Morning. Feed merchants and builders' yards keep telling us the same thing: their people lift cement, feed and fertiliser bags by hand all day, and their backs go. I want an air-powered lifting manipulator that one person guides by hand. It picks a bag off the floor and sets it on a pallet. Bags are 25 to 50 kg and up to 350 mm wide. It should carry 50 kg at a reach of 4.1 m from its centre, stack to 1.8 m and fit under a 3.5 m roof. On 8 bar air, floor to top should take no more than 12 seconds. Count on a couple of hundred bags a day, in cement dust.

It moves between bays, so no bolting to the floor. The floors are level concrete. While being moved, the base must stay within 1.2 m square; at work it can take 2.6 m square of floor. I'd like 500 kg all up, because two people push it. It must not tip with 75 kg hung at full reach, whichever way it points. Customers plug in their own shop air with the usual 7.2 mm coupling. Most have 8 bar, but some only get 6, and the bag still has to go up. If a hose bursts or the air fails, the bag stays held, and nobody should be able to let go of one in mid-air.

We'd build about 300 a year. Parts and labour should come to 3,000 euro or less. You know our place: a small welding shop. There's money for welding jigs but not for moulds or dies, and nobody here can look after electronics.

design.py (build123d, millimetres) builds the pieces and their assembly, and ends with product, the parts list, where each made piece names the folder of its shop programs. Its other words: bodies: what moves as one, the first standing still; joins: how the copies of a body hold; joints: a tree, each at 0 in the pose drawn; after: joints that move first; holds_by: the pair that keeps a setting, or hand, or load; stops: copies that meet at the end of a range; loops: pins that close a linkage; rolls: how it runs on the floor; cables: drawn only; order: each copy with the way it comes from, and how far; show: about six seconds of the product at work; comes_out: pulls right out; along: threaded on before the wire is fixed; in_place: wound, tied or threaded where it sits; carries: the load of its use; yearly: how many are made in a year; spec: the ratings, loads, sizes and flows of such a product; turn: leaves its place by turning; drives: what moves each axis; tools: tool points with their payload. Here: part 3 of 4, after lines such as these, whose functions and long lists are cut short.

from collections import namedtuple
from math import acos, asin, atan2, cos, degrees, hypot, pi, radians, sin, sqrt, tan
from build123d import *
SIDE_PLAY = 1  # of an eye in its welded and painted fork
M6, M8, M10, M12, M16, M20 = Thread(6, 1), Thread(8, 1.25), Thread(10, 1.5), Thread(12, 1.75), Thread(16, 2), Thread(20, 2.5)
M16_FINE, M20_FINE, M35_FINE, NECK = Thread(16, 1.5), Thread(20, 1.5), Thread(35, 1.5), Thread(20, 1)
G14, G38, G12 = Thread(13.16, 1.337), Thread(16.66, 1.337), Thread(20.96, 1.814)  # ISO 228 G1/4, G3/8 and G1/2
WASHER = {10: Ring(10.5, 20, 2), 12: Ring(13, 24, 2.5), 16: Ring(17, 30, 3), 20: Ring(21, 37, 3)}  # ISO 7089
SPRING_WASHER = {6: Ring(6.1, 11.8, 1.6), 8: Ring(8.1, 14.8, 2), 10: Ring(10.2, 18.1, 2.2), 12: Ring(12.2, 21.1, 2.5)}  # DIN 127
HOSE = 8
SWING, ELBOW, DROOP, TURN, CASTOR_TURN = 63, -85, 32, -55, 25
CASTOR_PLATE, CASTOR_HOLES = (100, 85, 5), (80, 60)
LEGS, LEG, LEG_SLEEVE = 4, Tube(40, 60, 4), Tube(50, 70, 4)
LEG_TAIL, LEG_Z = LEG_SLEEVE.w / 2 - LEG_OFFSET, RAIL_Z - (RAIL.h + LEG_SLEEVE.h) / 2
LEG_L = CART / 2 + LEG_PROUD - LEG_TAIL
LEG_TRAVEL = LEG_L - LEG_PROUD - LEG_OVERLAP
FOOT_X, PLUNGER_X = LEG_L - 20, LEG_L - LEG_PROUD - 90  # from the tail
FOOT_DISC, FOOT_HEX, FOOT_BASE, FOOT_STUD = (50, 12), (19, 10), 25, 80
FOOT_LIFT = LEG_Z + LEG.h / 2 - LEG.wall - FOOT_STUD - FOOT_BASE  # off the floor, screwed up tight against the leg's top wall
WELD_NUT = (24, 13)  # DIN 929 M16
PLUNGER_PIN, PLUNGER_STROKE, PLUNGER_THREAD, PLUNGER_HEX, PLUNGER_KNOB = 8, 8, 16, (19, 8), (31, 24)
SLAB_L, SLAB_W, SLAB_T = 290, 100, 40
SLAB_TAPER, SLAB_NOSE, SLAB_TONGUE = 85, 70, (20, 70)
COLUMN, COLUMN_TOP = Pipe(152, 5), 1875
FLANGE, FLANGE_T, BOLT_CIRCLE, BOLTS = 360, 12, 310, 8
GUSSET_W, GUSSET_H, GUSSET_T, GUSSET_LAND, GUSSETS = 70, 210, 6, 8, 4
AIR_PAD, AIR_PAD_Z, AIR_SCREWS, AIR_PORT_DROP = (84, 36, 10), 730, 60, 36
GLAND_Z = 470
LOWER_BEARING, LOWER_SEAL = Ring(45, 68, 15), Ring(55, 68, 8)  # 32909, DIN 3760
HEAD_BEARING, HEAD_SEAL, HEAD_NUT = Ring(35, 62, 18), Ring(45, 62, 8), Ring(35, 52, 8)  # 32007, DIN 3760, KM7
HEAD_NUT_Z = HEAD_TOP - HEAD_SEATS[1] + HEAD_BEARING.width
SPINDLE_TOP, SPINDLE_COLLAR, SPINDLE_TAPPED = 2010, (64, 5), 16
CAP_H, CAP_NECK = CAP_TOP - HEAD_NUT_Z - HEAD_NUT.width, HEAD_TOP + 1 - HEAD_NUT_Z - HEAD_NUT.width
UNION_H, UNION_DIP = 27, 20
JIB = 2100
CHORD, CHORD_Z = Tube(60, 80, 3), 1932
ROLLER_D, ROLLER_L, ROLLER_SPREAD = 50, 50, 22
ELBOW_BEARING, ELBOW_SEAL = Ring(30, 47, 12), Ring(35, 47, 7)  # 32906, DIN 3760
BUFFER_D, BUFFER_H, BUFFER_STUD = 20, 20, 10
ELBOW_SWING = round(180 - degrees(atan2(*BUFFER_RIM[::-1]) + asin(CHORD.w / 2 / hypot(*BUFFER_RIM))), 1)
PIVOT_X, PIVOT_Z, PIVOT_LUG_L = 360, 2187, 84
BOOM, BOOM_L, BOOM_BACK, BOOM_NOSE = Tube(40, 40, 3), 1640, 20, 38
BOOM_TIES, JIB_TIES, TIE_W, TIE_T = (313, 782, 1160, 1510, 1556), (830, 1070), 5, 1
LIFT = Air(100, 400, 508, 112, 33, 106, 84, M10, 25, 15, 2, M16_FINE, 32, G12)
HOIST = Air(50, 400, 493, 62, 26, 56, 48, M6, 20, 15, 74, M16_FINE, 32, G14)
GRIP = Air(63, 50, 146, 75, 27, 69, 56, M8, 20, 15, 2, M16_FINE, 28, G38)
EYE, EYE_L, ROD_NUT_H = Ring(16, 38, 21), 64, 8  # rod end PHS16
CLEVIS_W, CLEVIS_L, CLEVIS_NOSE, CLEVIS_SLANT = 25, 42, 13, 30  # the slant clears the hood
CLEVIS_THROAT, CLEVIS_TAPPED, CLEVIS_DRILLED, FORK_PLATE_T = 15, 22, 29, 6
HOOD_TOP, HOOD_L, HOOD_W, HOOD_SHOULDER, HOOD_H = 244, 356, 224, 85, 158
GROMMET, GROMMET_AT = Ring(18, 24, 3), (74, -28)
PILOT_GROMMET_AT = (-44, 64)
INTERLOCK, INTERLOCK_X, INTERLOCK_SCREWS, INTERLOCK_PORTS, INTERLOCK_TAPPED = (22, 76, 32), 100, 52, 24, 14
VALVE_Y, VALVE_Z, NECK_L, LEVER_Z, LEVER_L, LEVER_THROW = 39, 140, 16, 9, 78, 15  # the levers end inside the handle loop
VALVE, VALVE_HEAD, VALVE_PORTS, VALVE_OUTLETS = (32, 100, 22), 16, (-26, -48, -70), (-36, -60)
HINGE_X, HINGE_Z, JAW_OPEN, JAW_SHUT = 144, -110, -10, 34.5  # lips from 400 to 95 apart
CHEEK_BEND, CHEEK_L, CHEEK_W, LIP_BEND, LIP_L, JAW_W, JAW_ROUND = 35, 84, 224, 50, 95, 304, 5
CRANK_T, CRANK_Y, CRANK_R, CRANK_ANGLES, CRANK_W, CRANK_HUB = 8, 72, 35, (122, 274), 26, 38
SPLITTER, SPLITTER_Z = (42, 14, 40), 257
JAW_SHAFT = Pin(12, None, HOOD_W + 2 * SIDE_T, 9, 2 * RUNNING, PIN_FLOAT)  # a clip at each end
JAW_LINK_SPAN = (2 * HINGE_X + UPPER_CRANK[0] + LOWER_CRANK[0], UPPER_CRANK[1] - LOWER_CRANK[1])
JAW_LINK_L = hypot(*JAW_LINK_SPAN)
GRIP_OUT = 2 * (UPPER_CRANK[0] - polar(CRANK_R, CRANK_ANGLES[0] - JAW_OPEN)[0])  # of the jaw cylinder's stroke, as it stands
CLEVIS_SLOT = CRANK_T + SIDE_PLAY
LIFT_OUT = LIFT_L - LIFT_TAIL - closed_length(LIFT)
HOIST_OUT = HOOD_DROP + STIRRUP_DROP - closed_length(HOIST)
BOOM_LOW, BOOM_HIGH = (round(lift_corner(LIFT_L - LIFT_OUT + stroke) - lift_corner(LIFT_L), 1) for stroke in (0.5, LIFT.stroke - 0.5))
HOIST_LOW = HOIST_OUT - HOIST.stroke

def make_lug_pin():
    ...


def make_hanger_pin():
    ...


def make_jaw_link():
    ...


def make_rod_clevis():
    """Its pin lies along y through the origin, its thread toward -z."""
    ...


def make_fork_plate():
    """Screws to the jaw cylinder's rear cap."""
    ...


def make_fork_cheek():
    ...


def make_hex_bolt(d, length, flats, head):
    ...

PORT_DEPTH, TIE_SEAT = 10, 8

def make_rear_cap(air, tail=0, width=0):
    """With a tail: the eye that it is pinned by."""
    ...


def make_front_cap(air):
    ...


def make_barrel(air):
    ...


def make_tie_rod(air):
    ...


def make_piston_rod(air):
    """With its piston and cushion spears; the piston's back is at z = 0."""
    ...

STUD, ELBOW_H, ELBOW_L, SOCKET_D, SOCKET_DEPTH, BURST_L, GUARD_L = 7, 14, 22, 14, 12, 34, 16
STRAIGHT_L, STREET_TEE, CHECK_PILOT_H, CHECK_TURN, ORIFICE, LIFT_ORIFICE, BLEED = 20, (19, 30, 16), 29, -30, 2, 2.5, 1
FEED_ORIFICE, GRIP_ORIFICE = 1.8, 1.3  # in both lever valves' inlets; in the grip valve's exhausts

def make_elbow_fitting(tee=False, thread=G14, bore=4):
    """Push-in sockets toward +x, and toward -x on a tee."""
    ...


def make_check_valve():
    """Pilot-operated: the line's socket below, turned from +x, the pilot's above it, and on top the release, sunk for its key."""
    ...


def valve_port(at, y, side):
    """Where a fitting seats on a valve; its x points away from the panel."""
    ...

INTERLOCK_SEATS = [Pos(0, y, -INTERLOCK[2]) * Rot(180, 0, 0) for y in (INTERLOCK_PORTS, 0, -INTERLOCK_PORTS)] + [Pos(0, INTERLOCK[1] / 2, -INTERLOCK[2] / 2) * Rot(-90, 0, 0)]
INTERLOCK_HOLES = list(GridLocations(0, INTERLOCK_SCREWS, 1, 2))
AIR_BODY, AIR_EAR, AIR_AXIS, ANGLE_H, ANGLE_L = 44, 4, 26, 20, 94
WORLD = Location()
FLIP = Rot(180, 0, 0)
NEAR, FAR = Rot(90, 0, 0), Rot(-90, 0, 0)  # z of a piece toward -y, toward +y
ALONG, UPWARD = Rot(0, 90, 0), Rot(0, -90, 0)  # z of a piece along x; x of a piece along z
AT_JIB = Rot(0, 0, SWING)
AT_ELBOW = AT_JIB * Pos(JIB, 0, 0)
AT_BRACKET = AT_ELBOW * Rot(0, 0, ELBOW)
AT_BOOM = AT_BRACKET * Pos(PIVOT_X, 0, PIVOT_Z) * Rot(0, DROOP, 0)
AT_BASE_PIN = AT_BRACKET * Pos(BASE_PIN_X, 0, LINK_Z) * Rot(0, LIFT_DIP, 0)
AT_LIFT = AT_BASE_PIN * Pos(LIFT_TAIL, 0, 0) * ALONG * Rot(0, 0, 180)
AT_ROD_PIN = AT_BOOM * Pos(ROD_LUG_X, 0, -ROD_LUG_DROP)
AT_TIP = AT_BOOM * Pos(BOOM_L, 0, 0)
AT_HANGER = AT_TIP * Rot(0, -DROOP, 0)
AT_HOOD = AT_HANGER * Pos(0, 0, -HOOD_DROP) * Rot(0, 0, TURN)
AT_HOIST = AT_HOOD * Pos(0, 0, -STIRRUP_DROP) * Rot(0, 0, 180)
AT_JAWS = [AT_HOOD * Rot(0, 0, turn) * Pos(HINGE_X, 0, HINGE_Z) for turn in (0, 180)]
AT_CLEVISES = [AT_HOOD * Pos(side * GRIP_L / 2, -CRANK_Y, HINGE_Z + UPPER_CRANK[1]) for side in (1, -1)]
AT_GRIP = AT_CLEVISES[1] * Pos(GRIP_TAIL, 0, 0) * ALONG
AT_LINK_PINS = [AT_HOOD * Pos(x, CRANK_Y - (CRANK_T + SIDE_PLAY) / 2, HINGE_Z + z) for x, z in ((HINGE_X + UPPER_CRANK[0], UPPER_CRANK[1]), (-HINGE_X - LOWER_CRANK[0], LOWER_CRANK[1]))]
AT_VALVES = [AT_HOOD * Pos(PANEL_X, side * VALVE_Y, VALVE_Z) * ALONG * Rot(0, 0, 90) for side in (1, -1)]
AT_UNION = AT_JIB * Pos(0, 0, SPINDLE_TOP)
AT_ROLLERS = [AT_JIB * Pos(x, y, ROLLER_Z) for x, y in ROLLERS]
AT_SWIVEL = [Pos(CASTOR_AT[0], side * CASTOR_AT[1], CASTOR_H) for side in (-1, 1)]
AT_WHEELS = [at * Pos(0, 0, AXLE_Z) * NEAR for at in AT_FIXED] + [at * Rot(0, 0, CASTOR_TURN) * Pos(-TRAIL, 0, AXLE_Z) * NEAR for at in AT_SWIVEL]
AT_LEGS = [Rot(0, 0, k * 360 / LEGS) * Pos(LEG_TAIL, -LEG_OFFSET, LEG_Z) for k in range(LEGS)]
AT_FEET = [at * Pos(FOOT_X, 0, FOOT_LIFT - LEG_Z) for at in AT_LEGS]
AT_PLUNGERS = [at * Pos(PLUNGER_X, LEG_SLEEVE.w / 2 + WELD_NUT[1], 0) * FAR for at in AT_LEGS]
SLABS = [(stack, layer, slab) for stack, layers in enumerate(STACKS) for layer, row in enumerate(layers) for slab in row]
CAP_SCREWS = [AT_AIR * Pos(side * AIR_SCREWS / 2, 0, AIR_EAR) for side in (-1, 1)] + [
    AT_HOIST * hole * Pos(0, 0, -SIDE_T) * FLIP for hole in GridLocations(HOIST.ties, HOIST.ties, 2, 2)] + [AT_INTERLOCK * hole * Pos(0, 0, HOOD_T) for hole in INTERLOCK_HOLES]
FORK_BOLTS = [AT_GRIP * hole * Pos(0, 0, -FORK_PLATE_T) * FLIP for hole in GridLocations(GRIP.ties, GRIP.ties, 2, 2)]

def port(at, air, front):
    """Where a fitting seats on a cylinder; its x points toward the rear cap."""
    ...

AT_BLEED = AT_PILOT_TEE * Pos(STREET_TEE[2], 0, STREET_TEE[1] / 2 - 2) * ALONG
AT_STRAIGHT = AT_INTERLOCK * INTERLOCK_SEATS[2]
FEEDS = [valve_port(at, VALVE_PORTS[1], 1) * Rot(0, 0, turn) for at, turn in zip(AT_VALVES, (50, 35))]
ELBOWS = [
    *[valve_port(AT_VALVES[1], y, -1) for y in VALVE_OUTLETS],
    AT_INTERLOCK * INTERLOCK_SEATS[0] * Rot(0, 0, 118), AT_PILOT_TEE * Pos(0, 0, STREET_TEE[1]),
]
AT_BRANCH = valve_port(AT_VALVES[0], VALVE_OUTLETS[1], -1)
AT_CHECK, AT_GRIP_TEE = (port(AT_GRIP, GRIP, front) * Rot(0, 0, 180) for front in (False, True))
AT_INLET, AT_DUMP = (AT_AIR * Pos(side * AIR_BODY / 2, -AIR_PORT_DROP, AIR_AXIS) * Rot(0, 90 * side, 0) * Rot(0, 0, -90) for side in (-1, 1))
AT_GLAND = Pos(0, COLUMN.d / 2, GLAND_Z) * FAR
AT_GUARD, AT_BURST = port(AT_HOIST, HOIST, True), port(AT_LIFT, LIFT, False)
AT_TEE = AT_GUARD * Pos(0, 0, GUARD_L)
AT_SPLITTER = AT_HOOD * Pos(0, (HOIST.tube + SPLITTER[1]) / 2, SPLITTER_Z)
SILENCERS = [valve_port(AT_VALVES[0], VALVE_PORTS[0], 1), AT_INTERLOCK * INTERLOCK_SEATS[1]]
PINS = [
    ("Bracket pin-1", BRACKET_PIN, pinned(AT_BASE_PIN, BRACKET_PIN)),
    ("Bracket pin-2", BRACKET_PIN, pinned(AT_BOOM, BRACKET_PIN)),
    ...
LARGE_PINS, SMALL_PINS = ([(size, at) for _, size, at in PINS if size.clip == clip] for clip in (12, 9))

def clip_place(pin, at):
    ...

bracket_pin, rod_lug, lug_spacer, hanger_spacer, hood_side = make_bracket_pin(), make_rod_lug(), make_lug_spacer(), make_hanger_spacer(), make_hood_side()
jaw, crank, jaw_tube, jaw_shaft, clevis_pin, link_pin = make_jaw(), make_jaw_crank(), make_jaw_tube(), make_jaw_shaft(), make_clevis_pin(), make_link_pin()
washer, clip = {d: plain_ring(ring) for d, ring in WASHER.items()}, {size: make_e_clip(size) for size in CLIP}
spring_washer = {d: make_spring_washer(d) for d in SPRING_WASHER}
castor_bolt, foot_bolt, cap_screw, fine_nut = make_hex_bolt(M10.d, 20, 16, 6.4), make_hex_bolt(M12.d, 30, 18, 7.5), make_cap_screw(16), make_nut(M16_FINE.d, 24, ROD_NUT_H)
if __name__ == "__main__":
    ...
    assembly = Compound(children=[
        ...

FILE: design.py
        AT_LINK_PINS[1] * Rot(0, -degrees(atan2(*JAW_LINK_SPAN[::-1])), 0) * Pos(JAW_LINK_L / 2, CRANK_T + SIDE_PLAY + WASHER[12].width, 0) * FAR * make_jaw_link(),  # Jaw link-1
        AT_GRIP * Pos(0, 0, -FORK_PLATE_T) * make_fork_plate(),  # Fork plate-1
        *[AT_CLEVISES[1] * Rot(0, 0, 180) * turn * Pos(0, 0, CLEVIS_SLOT / 2) * make_fork_cheek() for turn in (FAR, NEAR)],  # Fork cheek
        AT_GRIP * make_rear_cap(GRIP),  # Grip rear cap-1
        AT_GRIP * Pos(0, 0, GRIP.cap) * make_barrel(GRIP),  # Grip barrel-1
        AT_GRIP * Pos(0, 0, GRIP.body - GRIP.cap) * make_front_cap(GRIP),  # Grip front cap-1
        *[AT_GRIP * at * Pos(0, 0, GRIP.cap - TIE_SEAT) * make_tie_rod(GRIP) for at in GridLocations(GRIP.ties, GRIP.ties, 2, 2)],  # Grip tie rod
        AT_GRIP * Pos(0, 0, GRIP.cap + GRIP_OUT) * make_piston_rod(GRIP),  # Grip piston rod-1
        AT_CLEVISES[0] * ALONG * Pos(0, 0, -CLEVIS_L) * FLIP * fine_nut,  # Rod nut-2
        AT_CLEVISES[0] * ALONG * make_rod_clevis(),  # Rod clevis-1
        AT_CHECK * make_check_valve(),  # Grip check valve-1
        AT_GRIP_TEE * make_elbow_fitting(tee=True, thread=G38),  # Grip tee-1
        *[at * spring_washer[8] for at in FORK_BOLTS],  # Fork washer
        *[at * Pos(0, 0, SPRING_WASHER[8].width) * make_hex_bolt(M8.d, 20, 13, 5.3) for at in FORK_BOLTS],  # Fork bolt

        *[at * spring_washer[6] for at in CAP_SCREWS],  # Screw washer
        *[at * Pos(0, 0, SPRING_WASHER[6].width) * cap_screw for at in CAP_SCREWS],  # Cap screw
        *[at * bracket_pin for _, _, at in PINS[:2]],  # Bracket pin
        PINS[2][2] * make_lug_pin(),  # Lug pin-1
        PINS[3][2] * make_hanger_pin(),  # Hanger pin-1
        *[at * NEAR * jaw_shaft for at in AT_JAWS],  # Jaw shaft
        *[at * clevis_pin for _, _, at in PINS[4:6]],  # Clevis pin
        *[at * link_pin for _, _, at in PINS[6:]],  # Link pin
        *[at * Pos(0, 0, -pin.grip) * washer[16] for pin, at in LARGE_PINS],  # Large washer
        *[at * Pos(0, 0, -pin.grip) * washer[12] for pin, at in SMALL_PINS],  # Small washer
        *[at * FAR * Pos(0, 0, CRANK_T + SIDE_PLAY) * washer[12] for at in AT_LINK_PINS],  # Small washer
        *[clip_place(pin, at) * clip[12] for pin, at in LARGE_PINS],  # Large clip
        *[clip_place(pin, at) * clip[9] for pin, at in SMALL_PINS],  # Small clip
        *[clip_place(JAW_SHAFT, at * turn * Pos(0, 0, (JAW_SHAFT.grip + JAW_SHAFT.end_play) / 2)) * clip[9] for at in AT_JAWS for turn in (NEAR, FAR)],  # Small clip
    ])


# ---------------------------------------------------------------- product

def point(at, *xyz):
    return [round(v, 5) for v in (at * Pos(*(xyz or (0, 0, 0)))).position]


def way(at, *xyz):
    return [round(v, 8) for v in ((at * Pos(*xyz)).position - at.position).normalized()]


def copies(name, *numbers):
    return [f"{name}-{n}" for n in numbers]


def every(name, count):
    return copies(name, *range(1, count + 1))


def joined(kind, piece, *others):
    return [[other, piece, kind] for other in others]


def put(names, at, xyz, travel):
    return {"put": [names] if isinstance(names, str) else names, "from": way(at, *xyz), "travel": travel}


def led(name, *moves):
    """Each move as a frame, a direction in it and a length, from the piece's place outward."""
    return {"put": [name], "path": [[round(v * length, 3) for v in way(at, *xyz)] for at, xyz, length in moves]}


def group(name, first, *steps):
    return {"group": name, "steps": [{"put": [first] if isinstance(first, str) else first}, *steps]}


def made(folder, finish, material="mild steel S235", **more):
    return {"folder": folder, "material": material, "finish": finish, **more}


def bought(name, finish, material, grams, *threads):
    return {"bought": name, "finish": finish, "material": material, "grams": grams, **({"threads": list(threads)} if threads else {})}


def thread(male, size, depth, at=WORLD):
    """From the face at, inward along -z."""
    return {"male": male, "d": size.d, "pitch": size.pitch, "from": point(at), "to": point(at, 0, 0, -depth)}


def cylinder_pieces(name, title, air, grams):
    """The parts of one bought cylinder; grams: rear cap, barrel, front cap, a tie rod, piston rod."""
    cap_port = thread(False, air.port, PORT_DEPTH, port(WORLD, air, False))
    tie, tie_l = air.tie, air.body - 2 * air.cap + 2 * TIE_SEAT
    sleeve_nuts = [thread(False, tie, air.cap, at * FLIP) for at in GridLocations(air.ties, air.ties, 2, 2)]
    rod_end = Pos(0, 0, air.body - air.cap + air.nose + air.reach + air.threaded)
    return {f"{name} rear cap": bought(title, BLACK, "aluminium A380", grams[0], cap_port, *sleeve_nuts),
            f"{name} barrel": bought(title, "aluminium", "aluminium 6063-T6", grams[1]),
            f"{name} front cap": bought(title, BLACK, "aluminium A380", grams[2], cap_port, *sleeve_nuts),
            f"{name} tie rod": bought(title, ZINC, "steel C45", grams[3], thread(True, tie, TIE_SEAT, FLIP), thread(True, tie, TIE_SEAT, Pos(0, 0, tie_l))),
            f"{name} piston rod": bought(title, "chrome", "steel C45", grams[4], thread(True, air.thread, air.threaded, rod_end))}


def cylinder_body(name):
    return [f"{name} rear cap-1", f"{name} barrel-1", f"{name} front cap-1", *every(f"{name} tie rod", 4)]


def pin_set(k):
    """Pin, washer and clip of the k-th pin."""
    size, n = ("Large", k + 1) if k < len(LARGE_PINS) else ("Small", k + 1 - len(LARGE_PINS))
    return [PINS[k][0], f"{size} washer-{n}", f"{size} clip-{n}"]


def pin_steps(k):
    (pin, washer, clip), (_, size, at) = pin_set(k), PINS[k]
    return [put(pin, at, (0, 0, 1), size.grip + 15), put(washer, at, (0, 0, -1), 15), put(clip, at, (-1, 0, 0), 30)]


def screwed(*numbers):
    return copies("Screw washer", *numbers) + copies("Cap screw", *numbers)


def screw_steps(*numbers):
    return [put(copies(name, *numbers), CAP_SCREWS[numbers[0] - 1], (0, 0, 1), 25) for name in ("Screw washer", "Cap screw")]


def via(body, at, xyz, heading):
    return [body, point(at, *xyz), way(at, *heading)]


def socket(body, at, leaving, side=1):
    """A hose's end in an elbow or tee."""
    return via(body, at, (side * (ELBOW_L - SOCKET_DEPTH / 2), 0, ELBOW_H), (side if leaving else -side, 0, 0))


def outlet(n):
    """A hose's start under the splitter."""
    return via("gripper", AT_SPLITTER, (n * SOCKET_D, 0, (SOCKET_DEPTH - SPLITTER[2]) / 2), UNDER)


def grommet(at, side, heading):
    return via("gripper", AT_HOOD, (at[0], at[1] + side * 4.2, 0), heading)


def hose(finish, *through):
    return {"d": HOSE, "finish": finish, "through": list(through)}


def on_all_legs(joint, value):
    return {f"{joint} {n}": value for n in LEG_NUMBERS}


def slab_outline(x, y, turn):
    return Pos(x, y) * Rot(0, 0, turn) * Rectangle(SLAB_L - 2 * SLAB_TONGUE[0], SLAB_NOSE)


def slabs_under(k):
    stack, layer, slab = SLABS[k]
    return [f"Ballast slab-{n + 1}" for n, other in enumerate(SLABS) if other[:2] == (stack, layer - 1) and (slab_outline(*slab) & slab_outline(*other[2]))] if layer else ["Deck-1"]


RED, BLACK, ZINC, ORANGE, BLUE = "#c8102e paint", "#1b1e26 paint", "zinc steel", "#ff5a2a plastic", "#2f6fe0 plastic"
S355, C45, ALLOY, STEEL = "structural steel S355", "steel C45", "alloy steel 42CrMo4", "bearing steel 100Cr6"
X, Y, Z, BACK, LEFT, UNDER = (1, 0, 0), (0, 1, 0), (0, 0, 1), (-1, 0, 0), (0, -1, 0), (0, 0, -1)
SUPPLY_BAR, WORK_BAR, SEAL_BAR, INTERLOCK_BAR, PAYLOAD, FREE_RADIUS = 8, 6, 0.5, 1.3, 50, JIB + PIVOT_X + BOOM_L
BURST_SETTING = "set to close at 250 Nl/min on 4 bar"  # over what lowering draws, and under what a torn 8 mm hose passes
LIFT_FORCE = round((WORK_BAR - SEAL_BAR) / 10 * pi * LIFT.bore ** 2 / 4)
FIXED_CASTOR, SWIVEL_CASTOR = (f"{kind} castor 100 x 40 with side brake, polyurethane on iron, 350 kg rolling, 525 kg standing" for kind in ("fixed", "swivel"))
LIFT_VALVE, GRIP_VALVE = "hand lever valve 5/3, closed centre, spring return, G1/4", "hand lever valve 5/2, detented, G1/4"
LOWER_TAPER, HEAD_TAPER, ELBOW_TAPER = (f"tapered roller bearing {number}, {size.bore} x {size.d} x {size.width}" for number, size in ((32909, LOWER_BEARING), (32007, HEAD_BEARING), (32906, ELBOW_BEARING)))
ROLLER_BALLS = "double-row angular contact ball bearing 3203-2RS, 17 x 40 x 17.5"
ROD_END = bought("spherical rod end PHS16, M16 x 1.5", ZINC, C45, 210, thread(False, M16_FINE, 1.6 * M16_FINE.d, Pos(0, 0, -EYE_L) * FLIP))
UNION = "rotary air union M20 x 1.5, push-in 8 mm, 10 bar"
VALVE_THREADS = [thread(True, NECK, NECK_L, Pos(0, 0, NECK_L)), *[thread(False, G14, PORT_DEPTH, valve_port(WORLD, y, side)) for side, ports in ((1, VALVE_PORTS), (-1, VALVE_OUTLETS)) for y in ports]]
ON_JIB, ON_BOOM = CHORD_Z + (CHORD.h + HOSE) / 2, (BOOM.h + HOSE) / 2 + 0.2
JAW_SETS = [[f"Jaw-{n}", f"Jaw tube-{n}", *copies("Jaw crank", 2 * n - 1, 2 * n), *copies("Jaw bush", 2 * n - 1, 2 * n)] for n in (1, 2)]
WHEELS = ["front fixed wheel", "rear fixed wheel", "front swivel wheel", "rear swivel wheel"]
LEG_NUMBERS, FOOT_DOWN = range(1, LEGS + 1), -360 * FOOT_LIFT / M16.pitch
PLUNGER = f"spring-loaded index plunger M16 x 1.5, {PLUNGER_PIN} mm pin, with pull knob"

product = {
    "name": "Mobile pneumatic bag manipulator",
    "yearly": 300,
    "pieces": {
        "Rail": made("rail", BLACK, S355), "Cross beam": made("cross_beam", BLACK, S355), "Tie beam": made("tie_beam", BLACK, S355), "Column pad": made("column_pad", BLACK),
        "Deck": made("deck", BLACK, S355), "Castor pad": made("castor_pad", BLACK), "Handle post": made("handle_post", BLACK, S355), "Push bar": made("push_bar", BLACK),
        "Outrigger sleeve": made("outrigger_sleeve", BLACK, S355), "Outrigger leg": made("outrigger_leg", BLACK, S355),
        "Ballast slab": made("ballast_slab", "#7d8085 paint"),
        "Foot flange": made("foot_flange", RED), "Column": made("column", RED, S355), "Gusset": made("gusset", RED), "Top plate": made("top_plate", RED, S355), "Column top": made("column_top", RED, S355), "Air pad": made("air_pad", RED),
        "Spindle": made("spindle", "blackened steel", ALLOY, threads=[thread(True, M35_FINE, SPINDLE_TOP - HEAD_NUT_Z, Pos(0, 0, SPINDLE_TOP - COLUMN_TOP))]),
        "Head spacer": made("head_spacer", "blackened steel", C45), "Head cap": made("head_cap", "blackened steel", C45, threads=[thread(False, M35_FINE, CAP_H, Pos(0, 0, CAP_H))]),
        "Head": made("head", RED, S355), "Chord": made("chord", RED, S355), "Root post": made("root_post", RED, S355), "Brace": made("brace", RED, S355), "Brace tail": made("brace_tail", RED, S355),
        "Elbow sleeve": made("elbow_sleeve", RED, S355), "Roller foot": made("roller_foot", RED), "Roller yoke": made("roller_yoke", RED),
        "Roller": made("roller", "blackened steel", C45), "Roller spacer": made("roller_spacer", ZINC, C45), "Eccentric": made("eccentric", "blackened steel", C45),
        "Elbow pin": made("elbow_pin", BLACK, S355), "Bracket bar": made("bracket_bar", BLACK, S355), "Bracket diagonal": made("bracket_diagonal", BLACK, S355),
        "Bracket upright": made("bracket_upright", BLACK, S355), "Crush tube": made("crush_tube", BLACK, S355), "Tube lid": made("tube_lid", BLACK), "Pivot lug": made("pivot_lug", BLACK),
        "Elbow spacer": made("elbow_spacer", "blackened steel", C45), "Link boss": made("link_boss", BLACK, S355), "Link plate": made("link_plate", BLACK), "Bracket pin": made("bracket_pin", ZINC, C45),
        "Boom": made("boom", RED, S355), "Boom boss": made("boom_boss", RED, S355), "Rod lug": made("rod_lug", RED),
        "Lug pin": made("lug_pin", ZINC, C45), "Lug spacer": made("lug_spacer", ZINC, C45), "Hanger pin": made("hanger_pin", ZINC, C45), "Hanger spacer": made("hanger_spacer", ZINC, C45),
        "Hood top": made("hood_top", BLACK), "Hood side": made("hood_side", BLACK), "Stirrup": made("stirrup", BLACK), "Handle loop": made("handle_loop", BLACK),
        "Crossbar": made("crossbar", BLACK), "Valve panel": made("valve_panel", BLACK),
        "Jaw": made("jaw", BLACK), "Jaw crank": made("jaw_crank", BLACK), "Jaw tube": made("jaw_tube", BLACK), "Jaw link": made("jaw_link", BLACK),
        "Jaw shaft": made("jaw_shaft", "blackened steel", C45), "Clevis pin": made("clevis_pin", ZINC, C45), "Link pin": made("link_pin", ZINC, C45),
        "Fork plate": made("fork_plate", BLACK), "Fork cheek": made("fork_cheek", BLACK),
        "Rod clevis": made("rod_clevis", ZINC, threads=[thread(False, GRIP.thread, CLEVIS_TAPPED, Pos(0, 0, -CLEVIS_L) * FLIP)]),

        "Fixed castor fork": bought(FIXED_CASTOR, ZINC, "mild steel S235", 600), "Fixed castor wheel": bought(FIXED_CASTOR, "#d9b02a plastic", "cast iron", 900),
        "Swivel castor plate": bought(SWIVEL_CASTOR, ZINC, "mild steel S235", 500), "Swivel castor fork": bought(SWIVEL_CASTOR, ZINC, "mild steel S235", 550),
        "Swivel castor wheel": bought(SWIVEL_CASTOR, "black paint", "cast iron", 800), "Swivel castor tyre": bought(SWIVEL_CASTOR, "#e8861a plastic", "TPU", 100),
        "Castor bolt": {"bought": "ISO4017 M10x20"}, "Castor washer": bought("spring washer DIN 127 B10", ZINC, "spring steel", 3),
        "Outrigger nut": bought("weld nut DIN 929 M16", BLACK, "mild steel S235", 29, thread(False, M16, WELD_NUT[1], FLIP)),
        "Plunger nut": bought("weld nut DIN 929 M16 x 1.5", BLACK, "mild steel S235", 29, thread(False, M16_FINE, WELD_NUT[1], FLIP)),
        "Levelling foot": bought(f"swivel levelling foot M16 x {FOOT_STUD}, {FOOT_DISC[0]} mm steel disc, 20 kN", "blackened steel", C45, 280, thread(True, M16, FOOT_STUD, Pos(0, 0, FOOT_BASE + FOOT_STUD))),
        "Plunger body": bought(PLUNGER, "blackened steel", "free-cutting steel 11SMnPb30", 35, thread(True, M16_FINE, PLUNGER_THREAD)), "Plunger pin": bought(PLUNGER, "black plastic", C45, 25),
        "Foot bolt": {"bought": "ISO4017 M12x30", "finish": "blackened steel"}, "Foot washer": bought("spring washer DIN 127 B12", "blackened steel", "spring steel", 4),
        "Screw washer": bought("spring washer DIN 127 B6", ZINC, "spring steel", 1),
        "Fork bolt": {"bought": "ISO4017 M8x20"}, "Fork washer": bought("spring washer DIN 127 B8", ZINC, "spring steel", 2),
        "Link bolt": {"bought": "ISO4017 M12x90"}, "Link washer": {"bought": "ISO7089 M12"}, "Link nut": {"bought": "ISO7040 M12"},
        "Elbow buffer": bought("rubber buffer 20 x 20 with M6 stud", "black rubber", "rubber NR", 14, thread(True, M6, BUFFER_STUD)),
        "Roller bolt": {"bought": "ISO4017 M10x90"}, "Roller washer": {"bought": "ISO7089 M10"}, "Roller nut": {"bought": "ISO7040 M10"},
        "Cap screw": {"bought": "ISO4762 M6x16"}, "Elbow nut": {"bought": "ISO7040 M20", "finish": "blackened steel"}, "Elbow washer": {"bought": "ISO7089 M20", "finish": "blackened steel"},
        "Large washer": {"bought": "ISO7089 M16"}, "Small washer": {"bought": "ISO7089 M12"}, "Large clip": {"bought": "DIN6799 12"}, "Small clip": {"bought": "DIN6799 9", "finish": "blackened steel"},
        "Lift rod nut": {"bought": "ISO4035 M16x1.5"}, "Rod nut": {"bought": "ISO4035 M16x1.5"}, "Hose gland": {"bought": "GLAND M16"},
        "Roller inner ring": bought(ROLLER_BALLS, "steel", STEEL, 30), "Roller outer ring": bought(ROLLER_BALLS, "steel", STEEL, 66),
        "Roller shim": bought("support ring DIN 988 17 x 24 x 1.5", "steel", "spring steel", 3),
        "Lower bearing cup": bought(LOWER_TAPER, "steel", STEEL, 65), "Lower bearing cone": bought(LOWER_TAPER, "steel", STEEL, 120),
        "Head bearing cup": bought(HEAD_TAPER, "steel", STEEL, 80), "Head bearing cone": bought(HEAD_TAPER, "steel", STEEL, 145),
        "Elbow bearing cup": bought(ELBOW_TAPER, "steel", STEEL, 25), "Elbow bearing cone": bought(ELBOW_TAPER, "steel", STEEL, 47),
        **{name: bought(f"lip seal DIN 3760 {size.bore} x {size.d} x {size.width}", "black rubber", "rubber NBR", grams)
           for name, size, grams in (("Lower seal", LOWER_SEAL, 20), ("Head seal", HEAD_SEAL, 20), ("Elbow seal", ELBOW_SEAL, 11))},
        "Head nut": bought("slotted lock nut KM7, M35 x 1.5", "steel", C45, 70, thread(False, M35_FINE, HEAD_NUT.width, Pos(0, 0, HEAD_NUT.width))),
        "Grease nipple": bought("grease nipple DIN 71412 M6", ZINC, "free-cutting steel 11SMnPb30", 3, thread(True, M6, 5)),
        "Boom bush": bought("flanged bronze bush 16 x 20 x 20", "bronze", "sintered bronze", 22), "Jaw bush": bought("flanged bronze bush 12 x 16 x 16", "bronze", "sintered bronze", 12),
        **cylinder_pieces("Lift", "air cylinder 100 x 400, tie-rod, cushioned, rear eye, 10 bar", LIFT, (1060, 1160, 920, 280, 2900)),
        **cylinder_pieces("Hoist", "air cylinder 50 x 400, tie-rod, cushioned, 10 bar", HOIST, (200, 600, 220, 100, 1400)),
        **cylinder_pieces("Grip", "air cylinder 63 x 50, tie-rod, cushioned, 10 bar", GRIP, (290, 155, 310, 42, 600)),
        "Lift rod eye": ROD_END, "Hoist rod eye": ROD_END,
        "Filter regulator": bought(f"filter regulator G1/4 with gauge, backflow function and bracket, 0.5 to 10 bar, 40 um, knob locked at {WORK_BAR} bar", "dark grey paint", "aluminium A380", 380,
                                   *[thread(False, G14, PORT_DEPTH, Pos(side * AIR_BODY / 2, -AIR_PORT_DROP, AIR_AXIS) * Rot(0, 90 * side, 0)) for side in (-1, 1)]),
        "Inlet valve": bought("non-return valve, G1/4 elbow, with 7.2 mm coupling plug", "brass", "brass CW617N", 130, thread(True, G14, STUD)),
        "Dump valve": bought("sliding dump valve 3/2, lockable, G1/4 elbow, push-in 8 mm", "#c8102e paint", "brass CW617N", 150, thread(True, G14, STUD)),
        "Interlock valve": bought(f"air-piloted valve 3/2, normally open, G1/4, adjustable spring set to {INTERLOCK_BAR} bar", "black paint", "aluminium A380", 150,
                                  *[thread(False, G14, PORT_DEPTH, at) for at in INTERLOCK_SEATS], *[thread(False, M6, INTERLOCK_TAPPED, at) for at in INTERLOCK_HOLES]),
        "Grip check valve": bought("pilot-operated check valve G3/8 with key-turned release, push-in 8 mm", "black plastic", "PBT-GF30", 60, thread(True, G38, STUD)),
        "Bleed valve": bought(f"non-return valve G1/4 with {BLEED} mm orifice, thread to push-in 8 mm", "nickel", "brass C360", 30, thread(True, G14, STUD)),
        "Pilot tee": bought("street tee G1/4", "nickel", "brass CW617N", 55, thread(True, G14, STUD), thread(False, G14, PORT_DEPTH, Pos(0, 0, STREET_TEE[1])),
                            thread(False, G14, PORT_DEPTH, Pos(STREET_TEE[2], 0, STREET_TEE[1] / 2 - 2) * ALONG)),
        "Union stem": bought(UNION, "nickel", "brass C360", 50, thread(True, M20_FINE, 12)), "Union elbow": bought(UNION, "nickel", "brass C360", 35),
        "Lift valve": bought(LIFT_VALVE, "black paint", "aluminium A380", 190, *VALVE_THREADS), "Lift lever": bought(LIFT_VALVE, "black plastic", "PA6", 20),
        "Grip valve": bought(GRIP_VALVE, "black paint", "aluminium A380", 190, *VALVE_THREADS), "Grip lever": bought(GRIP_VALVE, "black plastic", "PA6", 20),
        "Valve nut": bought("panel nut M20 x 1", "blackened steel", "mild steel S235", 8, thread(False, NECK, 6, Pos(0, 0, 6))),
        "Elbow fitting": bought("push-in swivel elbow G1/4 for 8 mm hose", "black plastic", "PBT-GF30", 18, thread(True, G14, STUD)),
        "Throttle elbow": bought(f"push-in swivel elbow G1/4 for 8 mm hose, with {FEED_ORIFICE} mm orifice", "black plastic", "PBT-GF30", 18, thread(True, G14, STUD)),
        "Tee": bought("push-in swivel branch tee G1/4 for 8 mm hose", "black plastic", "PBT-GF30", 24, thread(True, G14, STUD)),
        "Grip tee": bought("push-in swivel branch tee G3/8 for 8 mm hose", "black plastic", "PBT-GF30", 32, thread(True, G38, STUD)),
        "Branch elbow": bought("push-in swivel double elbow G1/4 for 8 mm hose", "black plastic", "PBT-GF30", 26, thread(True, G14, STUD)),
        "Straight fitting": bought("push-in straight fitting G1/4 for 8 mm hose", "nickel", "brass C360", 18, thread(True, G14, STUD)),
        "Splitter": bought("push-in triple branch for 8 mm hose", "black plastic", "PBT-GF30", 18),
        "Burst valve": bought(f"hose-burst valve, G1/2, push-in 8 mm, {BURST_SETTING}", "#2f6fe0 paint", "aluminium 6061-T6", 30, thread(True, LIFT.port, STUD)),
        "Hoist guard": bought(f"hose-burst valve, G1/4 male and female, {BURST_SETTING}", "black paint", "aluminium 6061-T6", 15, thread(True, G14, STUD), thread(False, G14, PORT_DEPTH, Pos(0, 0, GUARD_L))),
        "Silencer": bought("flat sintered silencer G1/4", "brass", "sintered bronze", 10, thread(True, G14, STUD)),
        "Throttle": bought(f"flat sintered silencer G1/4 with {ORIFICE} mm orifice", "brass", "sintered bronze", 12, thread(True, G14, STUD)),
        "Exhaust throttle": bought(f"flat sintered silencer G1/4 with {GRIP_ORIFICE} mm orifice", "brass", "sintered bronze", 12, thread(True, G14, STUD)),
        "Lift breather": bought(f"flat sintered silencer G1/2 with {LIFT_ORIFICE} mm orifice", "brass", "sintered bronze", 26, thread(True, LIFT.port, STUD)),
        "Port plug": bought("blanking plug G1/4", "brass", "brass C360", 14, thread(True, G14, STUD)),
        "Push bar plug": bought("ribbed tube plug 27 x 2.5", "black plastic", "LDPE", 3), "Handle plug": bought("ribbed tube plug 16 x 2", "black plastic", "LDPE", 1),
        "Grommet": bought("rubber grommet 18 x 24 x 3", "black rubber", "rubber NBR", 3),
        "Jib tie": bought("cable tie 4.8 x 350", "white plastic", "PA6", 2), "Boom tie": bought("cable tie 4.8 x 200", "white plastic", "PA6", 1),
        "Hoist tie": bought("cable tie 4.8 x 300", "white plastic", "PA6", 2),
    },
    # Headed pins, jaw shafts, their washers and their spacers float in their eyes; each is listed with one of the links that it joins
    "bodies": {
        "cart": ["Deck-1"],
        WHEELS[0]: ["Fixed castor wheel-1"], WHEELS[1]: ["Fixed castor wheel-2"],
        "front fork": ["Swivel castor fork-1"], "rear fork": ["Swivel castor fork-2"],
        WHEELS[2]: ["Swivel castor wheel-1", "Swivel castor tyre-1"], WHEELS[3]: ["Swivel castor wheel-2", "Swivel castor tyre-2"],
        **{f"outrigger {n}": [f"Outrigger leg-{n}", f"Outrigger nut-{n}"] for n in LEG_NUMBERS},
        **{f"foot {n}": [f"Levelling foot-{n}"] for n in LEG_NUMBERS}, **{f"plunger {n}": [f"Plunger pin-{n}"] for n in LEG_NUMBERS},
        "jib": ["Chord-1", "Head-1", "Root post-1", "Brace-1", "Brace tail-1", "Elbow sleeve-1", "Roller foot-1", "Roller yoke-1", "Lower seal-1", "Head seal-1", "Lower bearing cup-1", "Head bearing cup-1",
                *every("Elbow bearing cup", 2), *every("Elbow seal", 2), *every("Eccentric", 2), *every("Roller inner ring", 4), *every("Roller shim", 4), *every("Roller spacer", 2),
                *every("Roller bolt", 2), *every("Roller washer", 2), *every("Roller nut", 2), *every("Grease nipple", 2), *every("Jib tie", 2), "Union elbow-1"],
        **{f"roller {n}": [f"Roller-{n}", *copies("Roller outer ring", 2 * n - 1, 2 * n)] for n in (1, 2)},

        "bracket": ["Bracket bar-1", "Bracket diagonal-1", "Bracket upright-1", "Elbow pin-1", *every("Tube lid", 2), *every("Pivot lug", 2), *every("Elbow bearing cone", 2),
                    "Elbow spacer-1", "Link boss-1", *every("Link plate", 2), "Elbow washer-1", "Elbow nut-1", "Crush tube-1", "Link bolt-1", *every("Link washer", 2), "Link nut-1",
                    *every("Elbow buffer", 2), *pin_set(0), *pin_set(1)],
        "boom": ["Boom-1", "Boom boss-1", *every("Boom bush", 2), *every("Rod lug", 2), *every("Lug spacer", 2), *every("Hanger spacer", 2), *every("Boom tie", len(BOOM_TIES)), *pin_set(2), *pin_set(3)],
        "lift barrel": [*cylinder_body("Lift"), "Burst valve-1", "Lift breather-1"],
        "lift rod": ["Lift piston rod-1", "Lift rod nut-1", "Lift rod eye-1"],
        "hanger": ["Hoist piston rod-1", "Rod nut-1", "Hoist rod eye-1"],
        "gripper": ["Hood top-1", *every("Hood side", 2), "Stirrup-1", *every("Grommet", 2), "Handle loop-1", *every("Handle plug", 2), "Crossbar-1", "Valve panel-1", *cylinder_body("Hoist"), *screwed(3, 4, 5, 6, 7, 8),
                    "Hoist guard-1", "Tee-1", "Splitter-1", "Hoist tie-1", "Lift valve-1", "Grip valve-1", *every("Valve nut", 2), *every("Elbow fitting", len(ELBOWS)), *every("Silencer", len(SILENCERS)), "Port plug-1",
                    *every("Throttle", 2), *every("Throttle elbow", 2), *every("Exhaust throttle", 2), "Branch elbow-1", "Interlock valve-1", "Straight fitting-1", "Pilot tee-1", "Bleed valve-1", *every("Jaw shaft", 2), *copies("Small clip", 5, 6, 7, 8)],
        "front jaw": JAW_SETS[0], "rear jaw": JAW_SETS[1],
        "jaw link": ["Jaw link-1", *pin_set(6), *pin_set(7), *copies("Small washer", 5, 6)],
        "grip barrel": [*cylinder_body("Grip"), "Fork plate-1", *every("Fork cheek", 2), *every("Fork washer", 4), *every("Fork bolt", 4), "Grip check valve-1", "Grip tee-1", *pin_set(5)],
        "grip rod": ["Grip piston rod-1", "Rod nut-2", "Rod clevis-1", *pin_set(4)],
        "lift lever": ["Lift lever-1"], "grip lever": ["Grip lever-1"],
    },
    # All welds are MIG fillet or butt welds; their beads are left out
    # The bearings' cones slide on their journals, and are held by the nuts that set their play.
    "joins": [
        *[[f"Rail-{n}", f"Rail-{n % 4 + 1}", "weld"] for n in (1, 2, 3, 4)],
        *[join for beam in every("Cross beam", 2) for join in joined("weld", beam, "Rail-1", "Rail-3", *every("Tie beam", 2))],
        *joined("weld", "Column pad-1", *every("Cross beam", 2), *every("Tie beam", 2)),
        *joined("weld", "Deck-1", *every("Rail", 4), *every("Handle post", 2)), *joined("weld", "Push bar-1", *every("Handle post", 2)),
        *[join for n, rails in enumerate(((1, 4), (3, 4), (1, 2), (2, 3)), 1) for join in joined("weld", f"Castor pad-{n}", *copies("Rail", *rails))],
        *[join for n in LEG_NUMBERS for join in joined("weld", f"Outrigger sleeve-{n}", f"Rail-{n % LEGS + 1}", f"Outrigger sleeve-{n % LEGS + 1}", f"Plunger nut-{n}")],
        *[join for beam in every("Cross beam", 2) for join in joined("weld", beam, *copies("Outrigger sleeve", 1, 3))],
        *[[f"Outrigger nut-{n}", f"Outrigger leg-{n}", "weld"] for n in LEG_NUMBERS],
        *[[f"Ballast slab-{k + 1}", under, "rests"] for k in range(len(SLABS)) for under in slabs_under(k)],
        *joined("weld", "Column-1", "Foot flange-1", "Column top-1", "Air pad-1", *every("Gusset", GUSSETS)), *joined("weld", "Foot flange-1", *every("Gusset", GUSSETS)),
        ["Top plate-1", "Column top-1", "weld"], ["Spindle-1", "Top plate-1", "press"],
        *joined("press", "Head-1", "Lower bearing cup-1", "Head bearing cup-1", "Lower seal-1", "Head seal-1"),
        *joined("weld", "Chord-1", "Head-1", "Elbow sleeve-1", "Root post-1", "Brace tail-1"), *joined("weld", "Root post-1", "Brace-1", "Roller foot-1", "Roller yoke-1"),
        *joined("weld", "Brace tail-1", "Brace-1", "Elbow sleeve-1"),
        *[join for n in (1, 2) for join in joined("press", f"Roller-{n}", *copies("Roller outer ring", 2 * n - 1, 2 * n))],
        *joined("press", "Elbow sleeve-1", *every("Elbow bearing cup", 2), *every("Elbow seal", 2)),
        *joined("weld", "Bracket bar-1", "Elbow pin-1", "Tube lid-1", "Bracket diagonal-1", "Bracket upright-1"),
        *joined("weld", "Bracket upright-1", "Bracket diagonal-1", "Tube lid-2", "Crush tube-1", *every("Pivot lug", 2)), *joined("weld", "Link boss-1", *every("Link plate", 2)),
        *joined("weld", "Boom-1", "Boom boss-1", *every("Rod lug", 2)), *joined("press", "Boom boss-1", *every("Boom bush", 2)),
        *joined("weld", "Hood top-1", "Stirrup-1", *every("Hood side", 2)), *joined("weld", "Handle loop-1", *every("Hood side", 2), "Crossbar-1", "Valve panel-1"), ["Valve panel-1", "Crossbar-1", "weld"],
        *[join for jaw, tube, *rest in JAW_SETS for join in joined("weld", jaw, *rest[:2]) + joined("weld", tube, *rest[:2]) + joined("press", tube, *rest[2:])],
        *joined("weld", "Fork plate-1", *every("Fork cheek", 2)),
        *joined("snap", "Hood top-1", *every("Grommet", 2)), *joined("press", "Push bar-1", *every("Push bar plug", 2)), *joined("press", "Handle loop-1", *every("Handle plug", 2)),
        # Cable ties are drawn tight on their own ratchets
        *joined("tie", "Chord-1", *every("Jib tie", 2)), *joined("tie", "Boom-1", *every("Boom tie", len(BOOM_TIES))), ["Hoist tie-1", "Hoist barrel-1", "tie"], ["Hoist tie-1", "Splitter-1", "tie"],
    ],
    "joints": [
        # Swing and elbow are pushed by hand and have no brake. The elbow's buffers leave 150 mm between the handle and the column.
        # Rollers and spindle share the arm's moment. With a bag at any reach, and 0.1 mm of run-out in the track, the spindle takes 1000 N m at most: 110 MPa, 210 in its fillet.
        {"name": "swing", "type": "hinge", "on": "cart", "moves": "jib", "at": [0, 0, CHORD_Z], "axis": Z},
        {"name": "elbow", "type": "hinge", "on": "jib", "moves": "bracket", "at": point(AT_ELBOW, 0, 0, CHORD_Z), "axis": Z, "range": [-ELBOW_SWING - ELBOW, ELBOW_SWING - ELBOW],
         "after": {"lift": DROOP, "hanger": DROOP, "hoist.slide": HOIST_OUT}},  # folded right in, the gripper must be up to clear the cart
        # The lift cylinder's cushioned ends stop the boom. The hinges of the cylinders, the rear jaw and the jaw link go only as far as their loops take them.
        {"name": "lift", "type": "hinge", "on": "bracket", "moves": "boom", "at": point(AT_BOOM), "axis": way(AT_BOOM, *LEFT), "range": [BOOM_LOW, BOOM_HIGH]},
        {"name": "lift cylinder", "type": "hinge", "on": "bracket", "moves": "lift barrel", "at": point(AT_BASE_PIN), "axis": way(AT_BOOM, *LEFT)},
        {"name": "lift stroke", "type": "slide", "on": "lift barrel", "moves": "lift rod", "at": point(AT_LIFT, 0, 0, LIFT.body), "axis": way(AT_LIFT, *Z), "range": [-LIFT_OUT, LIFT.stroke - LIFT_OUT]},
        # Nothing drives or holds the hanger: weight keeps it plumb, so it turns with the lift, degree for degree. Its rod end also lets it lean sideways
        {"name": "hanger", "type": "hinge", "on": "boom", "moves": "hanger", "at": point(AT_TIP), "axis": way(AT_BOOM, *Y), "range": [-90, 81], "holds_by": "load"},
        # The barrel turns on its piston with no stop: the hoses that wind round the rod end the turn
        {"name": "hoist", "type": "turn-slide", "on": "hanger", "moves": "gripper", "at": point(AT_HOIST, 0, 0, HOIST.body), "axis": Z, "range": {"slide": [HOIST_LOW, HOIST_OUT], "turn": [-180, 180]}},
        {"name": "jaws", "type": "hinge", "on": "gripper", "moves": "front jaw", "at": point(AT_JAWS[0]), "axis": way(AT_JAWS[0], *Y), "range": [JAW_OPEN, JAW_SHUT]},
        {"name": "rear jaw", "type": "hinge", "on": "gripper", "moves": "rear jaw", "at": point(AT_JAWS[1]), "axis": way(AT_JAWS[1], *Y)},
        {"name": "jaw link", "type": "hinge", "on": "front jaw", "moves": "jaw link", "at": point(AT_LINK_PINS[0]), "axis": way(AT_HOOD, *Y)},
        {"name": "grip cylinder", "type": "hinge", "on": "rear jaw", "moves": "grip barrel", "at": point(AT_CLEVISES[1]), "axis": way(AT_HOOD, *Y)},
        {"name": "grip stroke", "type": "slide", "on": "grip barrel", "moves": "grip rod", "at": point(AT_GRIP, 0, 0, GRIP.body), "axis": way(AT_GRIP, *Z), "range": [-GRIP_OUT, GRIP.stroke - GRIP_OUT]},
        # A spring inside the lift valve brings its lever back to the middle, and a detent inside the grip valve keeps its lever at either end
        {"name": "lift lever", "type": "hinge", "on": "gripper", "moves": "lift lever", "at": point(AT_VALVES[0], 0, 0, LEVER_Z), "axis": way(AT_VALVES[0], *BACK), "range": [-LEVER_THROW, LEVER_THROW],
         "holds_by": ["Lift valve-1", "Lift lever-1"]},
        {"name": "grip lever", "type": "hinge", "on": "gripper", "moves": "grip lever", "at": point(AT_VALVES[1], 0, 0, LEVER_Z), "axis": way(AT_VALVES[1], *BACK), "range": [0, 2 * LEVER_THROW],
         "holds_by": ["Grip valve-1", "Grip lever-1"]},
        *[{"name": f"roller {n}", "type": "hinge", "on": "jib", "moves": f"roller {n}", "at": point(at, 0, 0, ROLLER_L / 2), "axis": Z} for n, at in enumerate(AT_ROLLERS, 1)],
        *[{"name": name, "type": "hinge", "on": "cart", "moves": name, "at": point(at), "axis": Z} for name, at in zip(("front fork", "rear fork"), AT_SWIVEL)],
        *[{"name": name, "type": "hinge", "on": on, "moves": name, "at": point(at), "axis": way(at, *UNDER)} for name, on, at in zip(WHEELS, ("cart", "cart", "front fork", "rear fork"), AT_WHEELS)],
        # A spring inside each plunger drops its pin into the leg, pushed in or pulled out; the leg comes right out only while the knob is held.
        *[{"name": f"plunger {n}", "type": "slide", "on": "cart", "moves": f"plunger {n}", "at": point(at), "axis": way(at, *Z), "range": [0, PLUNGER_STROKE],
           "holds_by": [f"Plunger body-{n}", f"Plunger pin-{n}"]} for n, at in enumerate(AT_PLUNGERS, 1)],
        *[{"name": f"outrigger {n}", "type": "slide", "on": "cart", "moves": f"outrigger {n}", "at": point(at, PLUNGER_X, 0, 0), "axis": way(at, *X), "range": [0, LEG_TRAVEL],
           "after": {f"plunger {n}": PLUNGER_STROKE}, "comes_out": True, "holds_by": [f"Plunger pin-{n}", f"Outrigger leg-{n}"]} for n, at in enumerate(AT_LEGS, 1)],
        # Each foot is screwed down until it bears; its range ends at a level floor, and its stud has thread to spare for an uneven one.
        *[{"name": f"foot {n}", "type": "screw", "on": f"outrigger {n}", "moves": f"foot {n}", "at": point(at, 0, 0, LEG_Z - LEG.h / 2 - FOOT_LIFT), "axis": Z, "pitch": M16.pitch,
           "range": [FOOT_DOWN, 0]} for n, at in enumerate(AT_FEET, 1)],
    ],
    "stops": [
        *[{"joint": "elbow", "at": side * ELBOW_SWING - ELBOW, "between": [buffer, "Chord-1"]} for side, buffer in zip((-1, 1), every("Elbow buffer", 2))],
        *[{"joint": f"outrigger {n % LEGS + 1}", "at": 0, "between": [f"Outrigger leg-{n % LEGS + 1}", f"Outrigger sleeve-{n}"]} for n in LEG_NUMBERS],
        *[{"joint": f"foot {n}", "at": 0, "between": [f"Levelling foot-{n}", f"Outrigger leg-{n}"]} for n in LEG_NUMBERS],
    ],
    "loops": [
        {"between": ["lift rod", "boom"], "at": point(AT_ROD_PIN), "axis": way(AT_BOOM, *Y)},
        {"between": ["jaw link", "rear jaw"], "at": point(AT_LINK_PINS[1]), "axis": way(AT_HOOD, *Y)},
        {"between": ["grip rod", "front jaw"], "at": point(AT_CLEVISES[0]), "axis": way(AT_HOOD, *Y)},
    ],
    # The regulator is locked at 6 bar, which gives the peaks; rated leaves 0.5 bar to the seals: 4320 N on the lift, 910 N on the hoist's rod side, 1710 N on the jaws' cranks.
    # The boom's lever is 0.36 m when level, where the peak holds, and 0.285 m at the top. Its rating is the level boom's load that it takes all the way up.
    # The jaws' rating is for both cranks at their shortest lever, 0.026 m; their peak is as they stand.
    # Hoist and boom share one valve: a bag takes the boom up from 3.5 bar, and the hoist follows at 4.1, with the boom nearly level; they are listed as two drives
    "drives": [
        {"joint": "lift", "by": ["Lift barrel-1", "Lift piston rod-1"], "rated": 1430, "peak": 1700, "speed": 12},
        {"joint": "hoist.slide", "by": ["Hoist barrel-1", "Hoist piston rod-1"], "rated": 910, "peak": 990, "speed": 250},
        {"joint": "jaws", "by": ["Grip barrel-1", "Grip piston rod-1"], "rated": 89, "peak": 110, "speed": 60},
    ],
    # The gripper hangs plumb, so a bag asks 1200 N m of the lift at most.
    # It works free-standing, with all its ballast, on its four outriggers pulled out and screwed down: 50 kg at every reach and swing.
    # The legs are pushed in only to move the cart, with the gripper empty; this is printed on the column and the hood.
    "tools": [{"on": "Hood top-1", "at": point(AT_HOOD, 0, 0, -HOOD_H - CHEEK_L), "payload_kg": PAYLOAD, "free_standing_radius": FREE_RADIUS}],
    "rolls": {"along": X, "wheels": [list(pair) for pair in zip(WHEELS, every("Fixed castor wheel", 2) + every("Swivel castor tyre", 2))]},
    "carries": [{"on": every("Jaw", 2), "newtons": 10 * PAYLOAD}],
    # The machine has no electrics. One air rail, held to 6 bar and drawing about 200 Nl/min, comes from the shop's hose:
    #   inlet non-return valve -> filter regulator -> dump valve -> inside the column and spindle -> rotary union -> jib, elbow, boom, hoist rod (orange) -> splitter -> both lever valves
    #   lift valve -> branch elbow -> tee -> a hose-burst valve on the hoist's rod side, and another on the boom cylinder (blue); its closed centre holds the load, and weight lowers it
    #   branch elbow -> pilot tee (blue) -> the interlock valve's pilot, and the bleed valve -> splitter (orange)
    #   grip valve, lever up: shut -> check valve -> rear of the jaw cylinder (orange)
    #   grip valve, lever down: open -> interlock valve -> front of the jaw cylinder, and the check valve's pilot (orange)
    # The orifice in the lift valve's inlet meters the rise: 6.5 degrees a second with a bag, 17 empty. Those in the grip valve's inlet and exhausts give the jaws 0.7 s a stroke.
    # Interlock: above 1.3 bar in the lift line it vents the opening side, and the check valve keeps the jaws shut whatever the lever does. A torn lift line empties the pilot, and the lever can then open the jaws on a hanging bag.
    # A hanging bag of 20 kg or more holds the line above that, also while it sinks, since the throttle sits in the lift valve's exhaust. Under 1.3 bar the empty boom cannot rise against its seals.
    # If a bag tears, the arm still jumps, at up to 2.9 m/s; the breathers' orifices trap a cushion of air that catches a boom from level or below before its end stop.
    # If the shop's air fails, the inlet valve holds everything. The dump valve on the column is the stop: it vents the rail, the lift line bleeds back into it,
    # and the arm sinks at 0.07 m/s from any height with its jaws shut. The check valve's release, under the hood, lets the last air out when its key is turned.
    # The blue hose stands out sideways from the boom in a loop of 1420 mm, which the boom at its top draws out to 1320; no hose slides in a tie.
    # The orange hose's loop behind the jib lets it wrap round the elbow's sleeve at either buffer.
    # The hoses are polyurethane, 8 x 5.5, and sag between their ties; here they are led through points of the links
    "cables": [
        hose(ORANGE, via("cart", AT_DUMP, (ANGLE_L - SOCKET_DEPTH / 2, 0, ANGLE_H), X), via("cart", WORLD, (-20, 146, GLAND_Z + 45), (0.35, 0.1, -1)), via("cart", AT_GLAND, (0, 0, 28), UNDER),
             via("cart", AT_GLAND, (0, 0, -12), UNDER), via("cart", WORLD, (0, 0, GLAND_Z + 70), Z), via("cart", WORLD, (0, 0, COLUMN_TOP - 60), Z), via("cart", AT_UNION, (0, 0, -16), Z)),
        hose(ORANGE, via("jib", AT_UNION * Pos(0, 0, UNION_H) * Rot(0, UNION_DIP, 0), (ELBOW_L - SOCKET_DEPTH / 2, 0, 0), X), via("jib", AT_JIB, (260, 0, ON_JIB + 4), X),
             *[via("jib", AT_JIB, (x, 0, ON_JIB + 0.2), X) for x in JIB_TIES], via("jib", AT_JIB, (1440, 270, ON_JIB + 75), X), via("jib", AT_JIB, (1820, -12, ON_JIB + 6), (1, -0.2, 0)),
             via("bracket", AT_BRACKET, (55, -85, 1970), (1, 0.6, -0.1)), via("bracket", AT_BRACKET, (160, -42, 2062), (0.5, 0, 1)), via("bracket", AT_BRACKET, (262, -40, 2203), (1, 0.15, 0.6)),
             via("bracket", AT_BRACKET, (348, -14, 2220), (1, 0.2, -0.2)), via("boom", AT_BOOM, (150, 2, 42), (1, 0, -0.08)),
             *[via("boom", AT_BOOM, (x, 4.2, ON_BOOM), X) for x in BOOM_TIES], via("boom", AT_BOOM, (1593, -16, 26), (0.7, -1, -0.25)), via("boom", AT_BOOM, (1610, -44, -14), UNDER),
             via("hanger", AT_HANGER, (-60, 48, -140), (0.1, 0.2, -1)), via("hanger", AT_HANGER, (-2, -20, -280), (0.5, 0.1, -1)), via("hanger", AT_HANGER, (20, 12, -365), (-0.1, 0.4, -1)),
             via("gripper", AT_HOOD, (-6, 44, 400), (0, 0, -1)), via("gripper", AT_SPLITTER, (0, 0, SPLITTER[2] / 2 - SOCKET_DEPTH / 2), UNDER)),
        hose(ORANGE, outlet(1), via("gripper", AT_HOOD, (66, 48, 184), (1, 0.2, -0.4)), via("gripper", AT_HOOD, (140, 66, 158), (1, 0.1, -0.5)), socket("gripper", FEEDS[0], False)),
        hose(ORANGE, outlet(0), via("gripper", AT_HOOD, (48, 36, 172), (1, -0.2, -0.5)), socket("gripper", FEEDS[1], False)),
        hose(BLUE, socket("gripper", AT_BRANCH * Pos(0, -SOCKET_D / 2), True), via("gripper", AT_HOOD, (90, 26, 90), (-1, 0.25, 0.1)), via("gripper", AT_HOOD, (-6, 42, 135), (-1, 0, 1)),
             via("gripper", AT_HOOD, (-56, 18, 245), (-0.15, -0.3, 1)), socket("gripper", AT_TEE, False)),
        hose(BLUE, socket("gripper", AT_TEE, True, -1), via("hanger", AT_HANGER, (-2, -16, -434), (0.55, -0.1, 1)), via("hanger", AT_HANGER, (30, 2, -350), (0.05, -0.45, 1)),
             via("hanger", AT_HANGER, (-2, -30, -268), (-0.6, -0.1, 1)), via("hanger", AT_HANGER, (-72, -34, -120), (-0.1, 0, 1)), via("boom", AT_BOOM, (1575, -48, -9), (-0.4, 0.35, 1)),
             via("boom", AT_BOOM, (1550, -26, 23), (-1, 0.8, 0.3)), via("boom", AT_BOOM, (BOOM_TIES[3], -4.2, ON_BOOM + 0.2), BACK), via("boom", AT_BOOM, (1360, -14, 34), BACK),
             via("boom", AT_BOOM, (BOOM_TIES[2], -4.2, ON_BOOM + 0.2), BACK), via("boom", AT_BOOM, (860, -288, 6), (-0.65, -1, -0.15)), via("boom", AT_BOOM, (538, -418, 4), (-1, 0.45, 0)),
             via("lift barrel", AT_BRACKET, (620, -122, 1987), (-0.65, 1, 0.05)),
             via("lift barrel", AT_BURST, (0, 0, BURST_L - SOCKET_DEPTH / 2), UNDER)),
        hose(BLUE, socket("gripper", AT_BRANCH * Pos(0, SOCKET_D / 2), True), via("gripper", AT_HOOD, (82, 38, 84), (-1, 0.35, 0.2)), via("gripper", AT_HOOD, (-12, 70, 121), (-1, 0.05, -0.1)),
             via("gripper", AT_HOOD, (-48, 71, 80), UNDER), grommet(PILOT_GROMMET_AT, 1, UNDER), via("gripper", AT_HOOD, (-3, 74, -44), (1, 0.1, -0.05)), socket("gripper", ELBOWS[3], False)),
        hose(ORANGE, outlet(-1), via("gripper", AT_HOOD, (-36, 54, 140), (-0.15, 0.15, -1)), grommet(PILOT_GROMMET_AT, -1, UNDER), via("gripper", AT_HOOD, (-2, 55, -46), (1, -0.1, 0)),
             via("gripper", AT_BLEED, (0, 0, BURST_L - SOCKET_DEPTH / 2), UNDER)),
        hose(ORANGE, socket("gripper", ELBOWS[0], True), via("gripper", AT_HOOD, (112, -50, 80), (-1, 0.45, -0.9)), grommet(GROMMET_AT, 1, UNDER), socket("gripper", ELBOWS[2], False)),
        hose(ORANGE, via("gripper", AT_STRAIGHT, (0, 0, STRAIGHT_L - SOCKET_DEPTH / 2), Z), via("gripper", AT_HOOD, (102, -43, -104), (-0.15, -0.8, -1)), socket("grip barrel", AT_GRIP_TEE, False)),
        hose(ORANGE, socket("grip barrel", AT_GRIP_TEE, True, -1), socket("grip barrel", AT_CHECK * Pos(0, 0, CHECK_PILOT_H - ELBOW_H), False)),
        hose(ORANGE, socket("gripper", ELBOWS[1], True), via("gripper", AT_HOOD, (116, -56, 66), (-1, 0.3, -0.6)), grommet(GROMMET_AT, -1, UNDER),
             via("gripper", AT_HOOD, (76, -34, -96), UNDER), via("gripper", AT_HOOD, (30, -44, -142), BACK), socket("grip barrel", AT_CHECK * Rot(0, 0, CHECK_TURN), False)),
    ],
    # Each weldment is bored or reamed and then painted before its bearings, bushes and plugs go in; the steps list it with them
    # The column's hose is plugged into the union and fed down through the spindle before the union is screwed in. The other hoses are laid last.
    "order": [
        # Cart
        {"put": ["Rail-1"]}, put("Rail-2", WORLD, X, 60), put("Rail-4", WORLD, BACK, 60), put("Rail-3", WORLD, Y, 60),
        put(every("Cross beam", 2), WORLD, Z, 60), put(every("Tie beam", 2), WORLD, Z, 60), put("Column pad-1", WORLD, Z, 30),
        *[group(f"sleeve {n}", f"Outrigger sleeve-{n}", put(f"Plunger nut-{n}", at, Z, 10)) for n, at in enumerate(AT_PLUNGERS, 1)],
        *[put(f"@sleeve {n}", WORLD, UNDER, 80) for n in LEG_NUMBERS], put(every("Castor pad", 4), WORLD, UNDER, 20),
        put("Deck-1", WORLD, Z, 20), put(every("Handle post", 2), WORLD, Z, 20), put("Push bar-1", WORLD, Z, 40), put("Push bar plug-1", WORLD, LEFT, 20), put("Push bar plug-2", WORLD, Y, 20),
        *[put(copies("Fixed castor fork", n) + copies("Fixed castor wheel", n), WORLD, UNDER, 20) for n in (1, 2)],
        *[put([f"Swivel castor {name}-{n}" for name in ("plate", "fork", "wheel", "tyre")], WORLD, UNDER, 20) for n in (1, 2)],
        *[led(f"{name}-{n}", (WORLD, UNDER, 21), (WORLD, tuple(hole.position), 35), (WORLD, UNDER, 110))
          for name in ("Castor washer", "Castor bolt") for n, hole in enumerate(4 * list(GridLocations(*CASTOR_HOLES, 2, 2)), 1)],
        *[group(f"leg {n}", f"Outrigger leg-{n}", put(f"Outrigger nut-{n}", WORLD, UNDER, 10), put(f"Levelling foot-{n}", WORLD, UNDER, FOOT_STUD)) for n in LEG_NUMBERS],
        *[put(f"@leg {n}", at, X, LEG_L + 10) for n, at in enumerate(AT_LEGS, 1)],
        *[put([f"Plunger body-{n}", f"Plunger pin-{n}"], at, Z, 30) for n, at in enumerate(AT_PLUNGERS, 1)],
        # Column
        # The top plate is bored true to the turned track once it is welded in; the spindle is chilled and pressed into the painted column.
        group("column top", "Column top-1", put("Top plate-1", WORLD, Z, 60)),
        group("column", "Foot flange-1", put("Column-1", WORLD, Z, 20), put(every("Gusset", GUSSETS), WORLD, Z, 20), put("Air pad-1", WORLD, Y, 20), put("@column top", WORLD, Z, 30), put("Spindle-1", WORLD, Z, 60)),
        put("@column", WORLD, Z, 50), put(every("Foot washer", BOLTS), WORLD, Z, 10), put(every("Foot bolt", BOLTS), WORLD, Z, 40),
        put("Hose gland-1", WORLD, Y, 20),
        group("air unit", "Filter regulator-1", put("Inlet valve-1", AT_INLET, Z, 15), put("Dump valve-1", AT_DUMP, Z, 15)),
        put("@air unit", WORLD, Y, 20), *screw_steps(1, 2),
        *[put(f"Ballast slab-{k + 1}", WORLD, Z, 200) for k in sorted(range(len(SLABS)), key=lambda k: SLABS[k][1])],
        # Jib
        *[group(f"roller {n}", f"Roller-{n}", put([f"Roller {ring} ring-{2 * n - 1}" for ring in ("inner", "outer")], WORLD, UNDER, 25), put(f"Roller spacer-{n}", WORLD, Z, 45),
                put([f"Roller {ring} ring-{2 * n}" for ring in ("inner", "outer")], WORLD, Z, 25), put(f"Roller shim-{2 * n}", WORLD, Z, 10),
                put(f"Eccentric-{n}", WORLD, Z, 60), put(f"Roller shim-{2 * n - 1}", WORLD, UNDER, 10)) for n in (1, 2)],
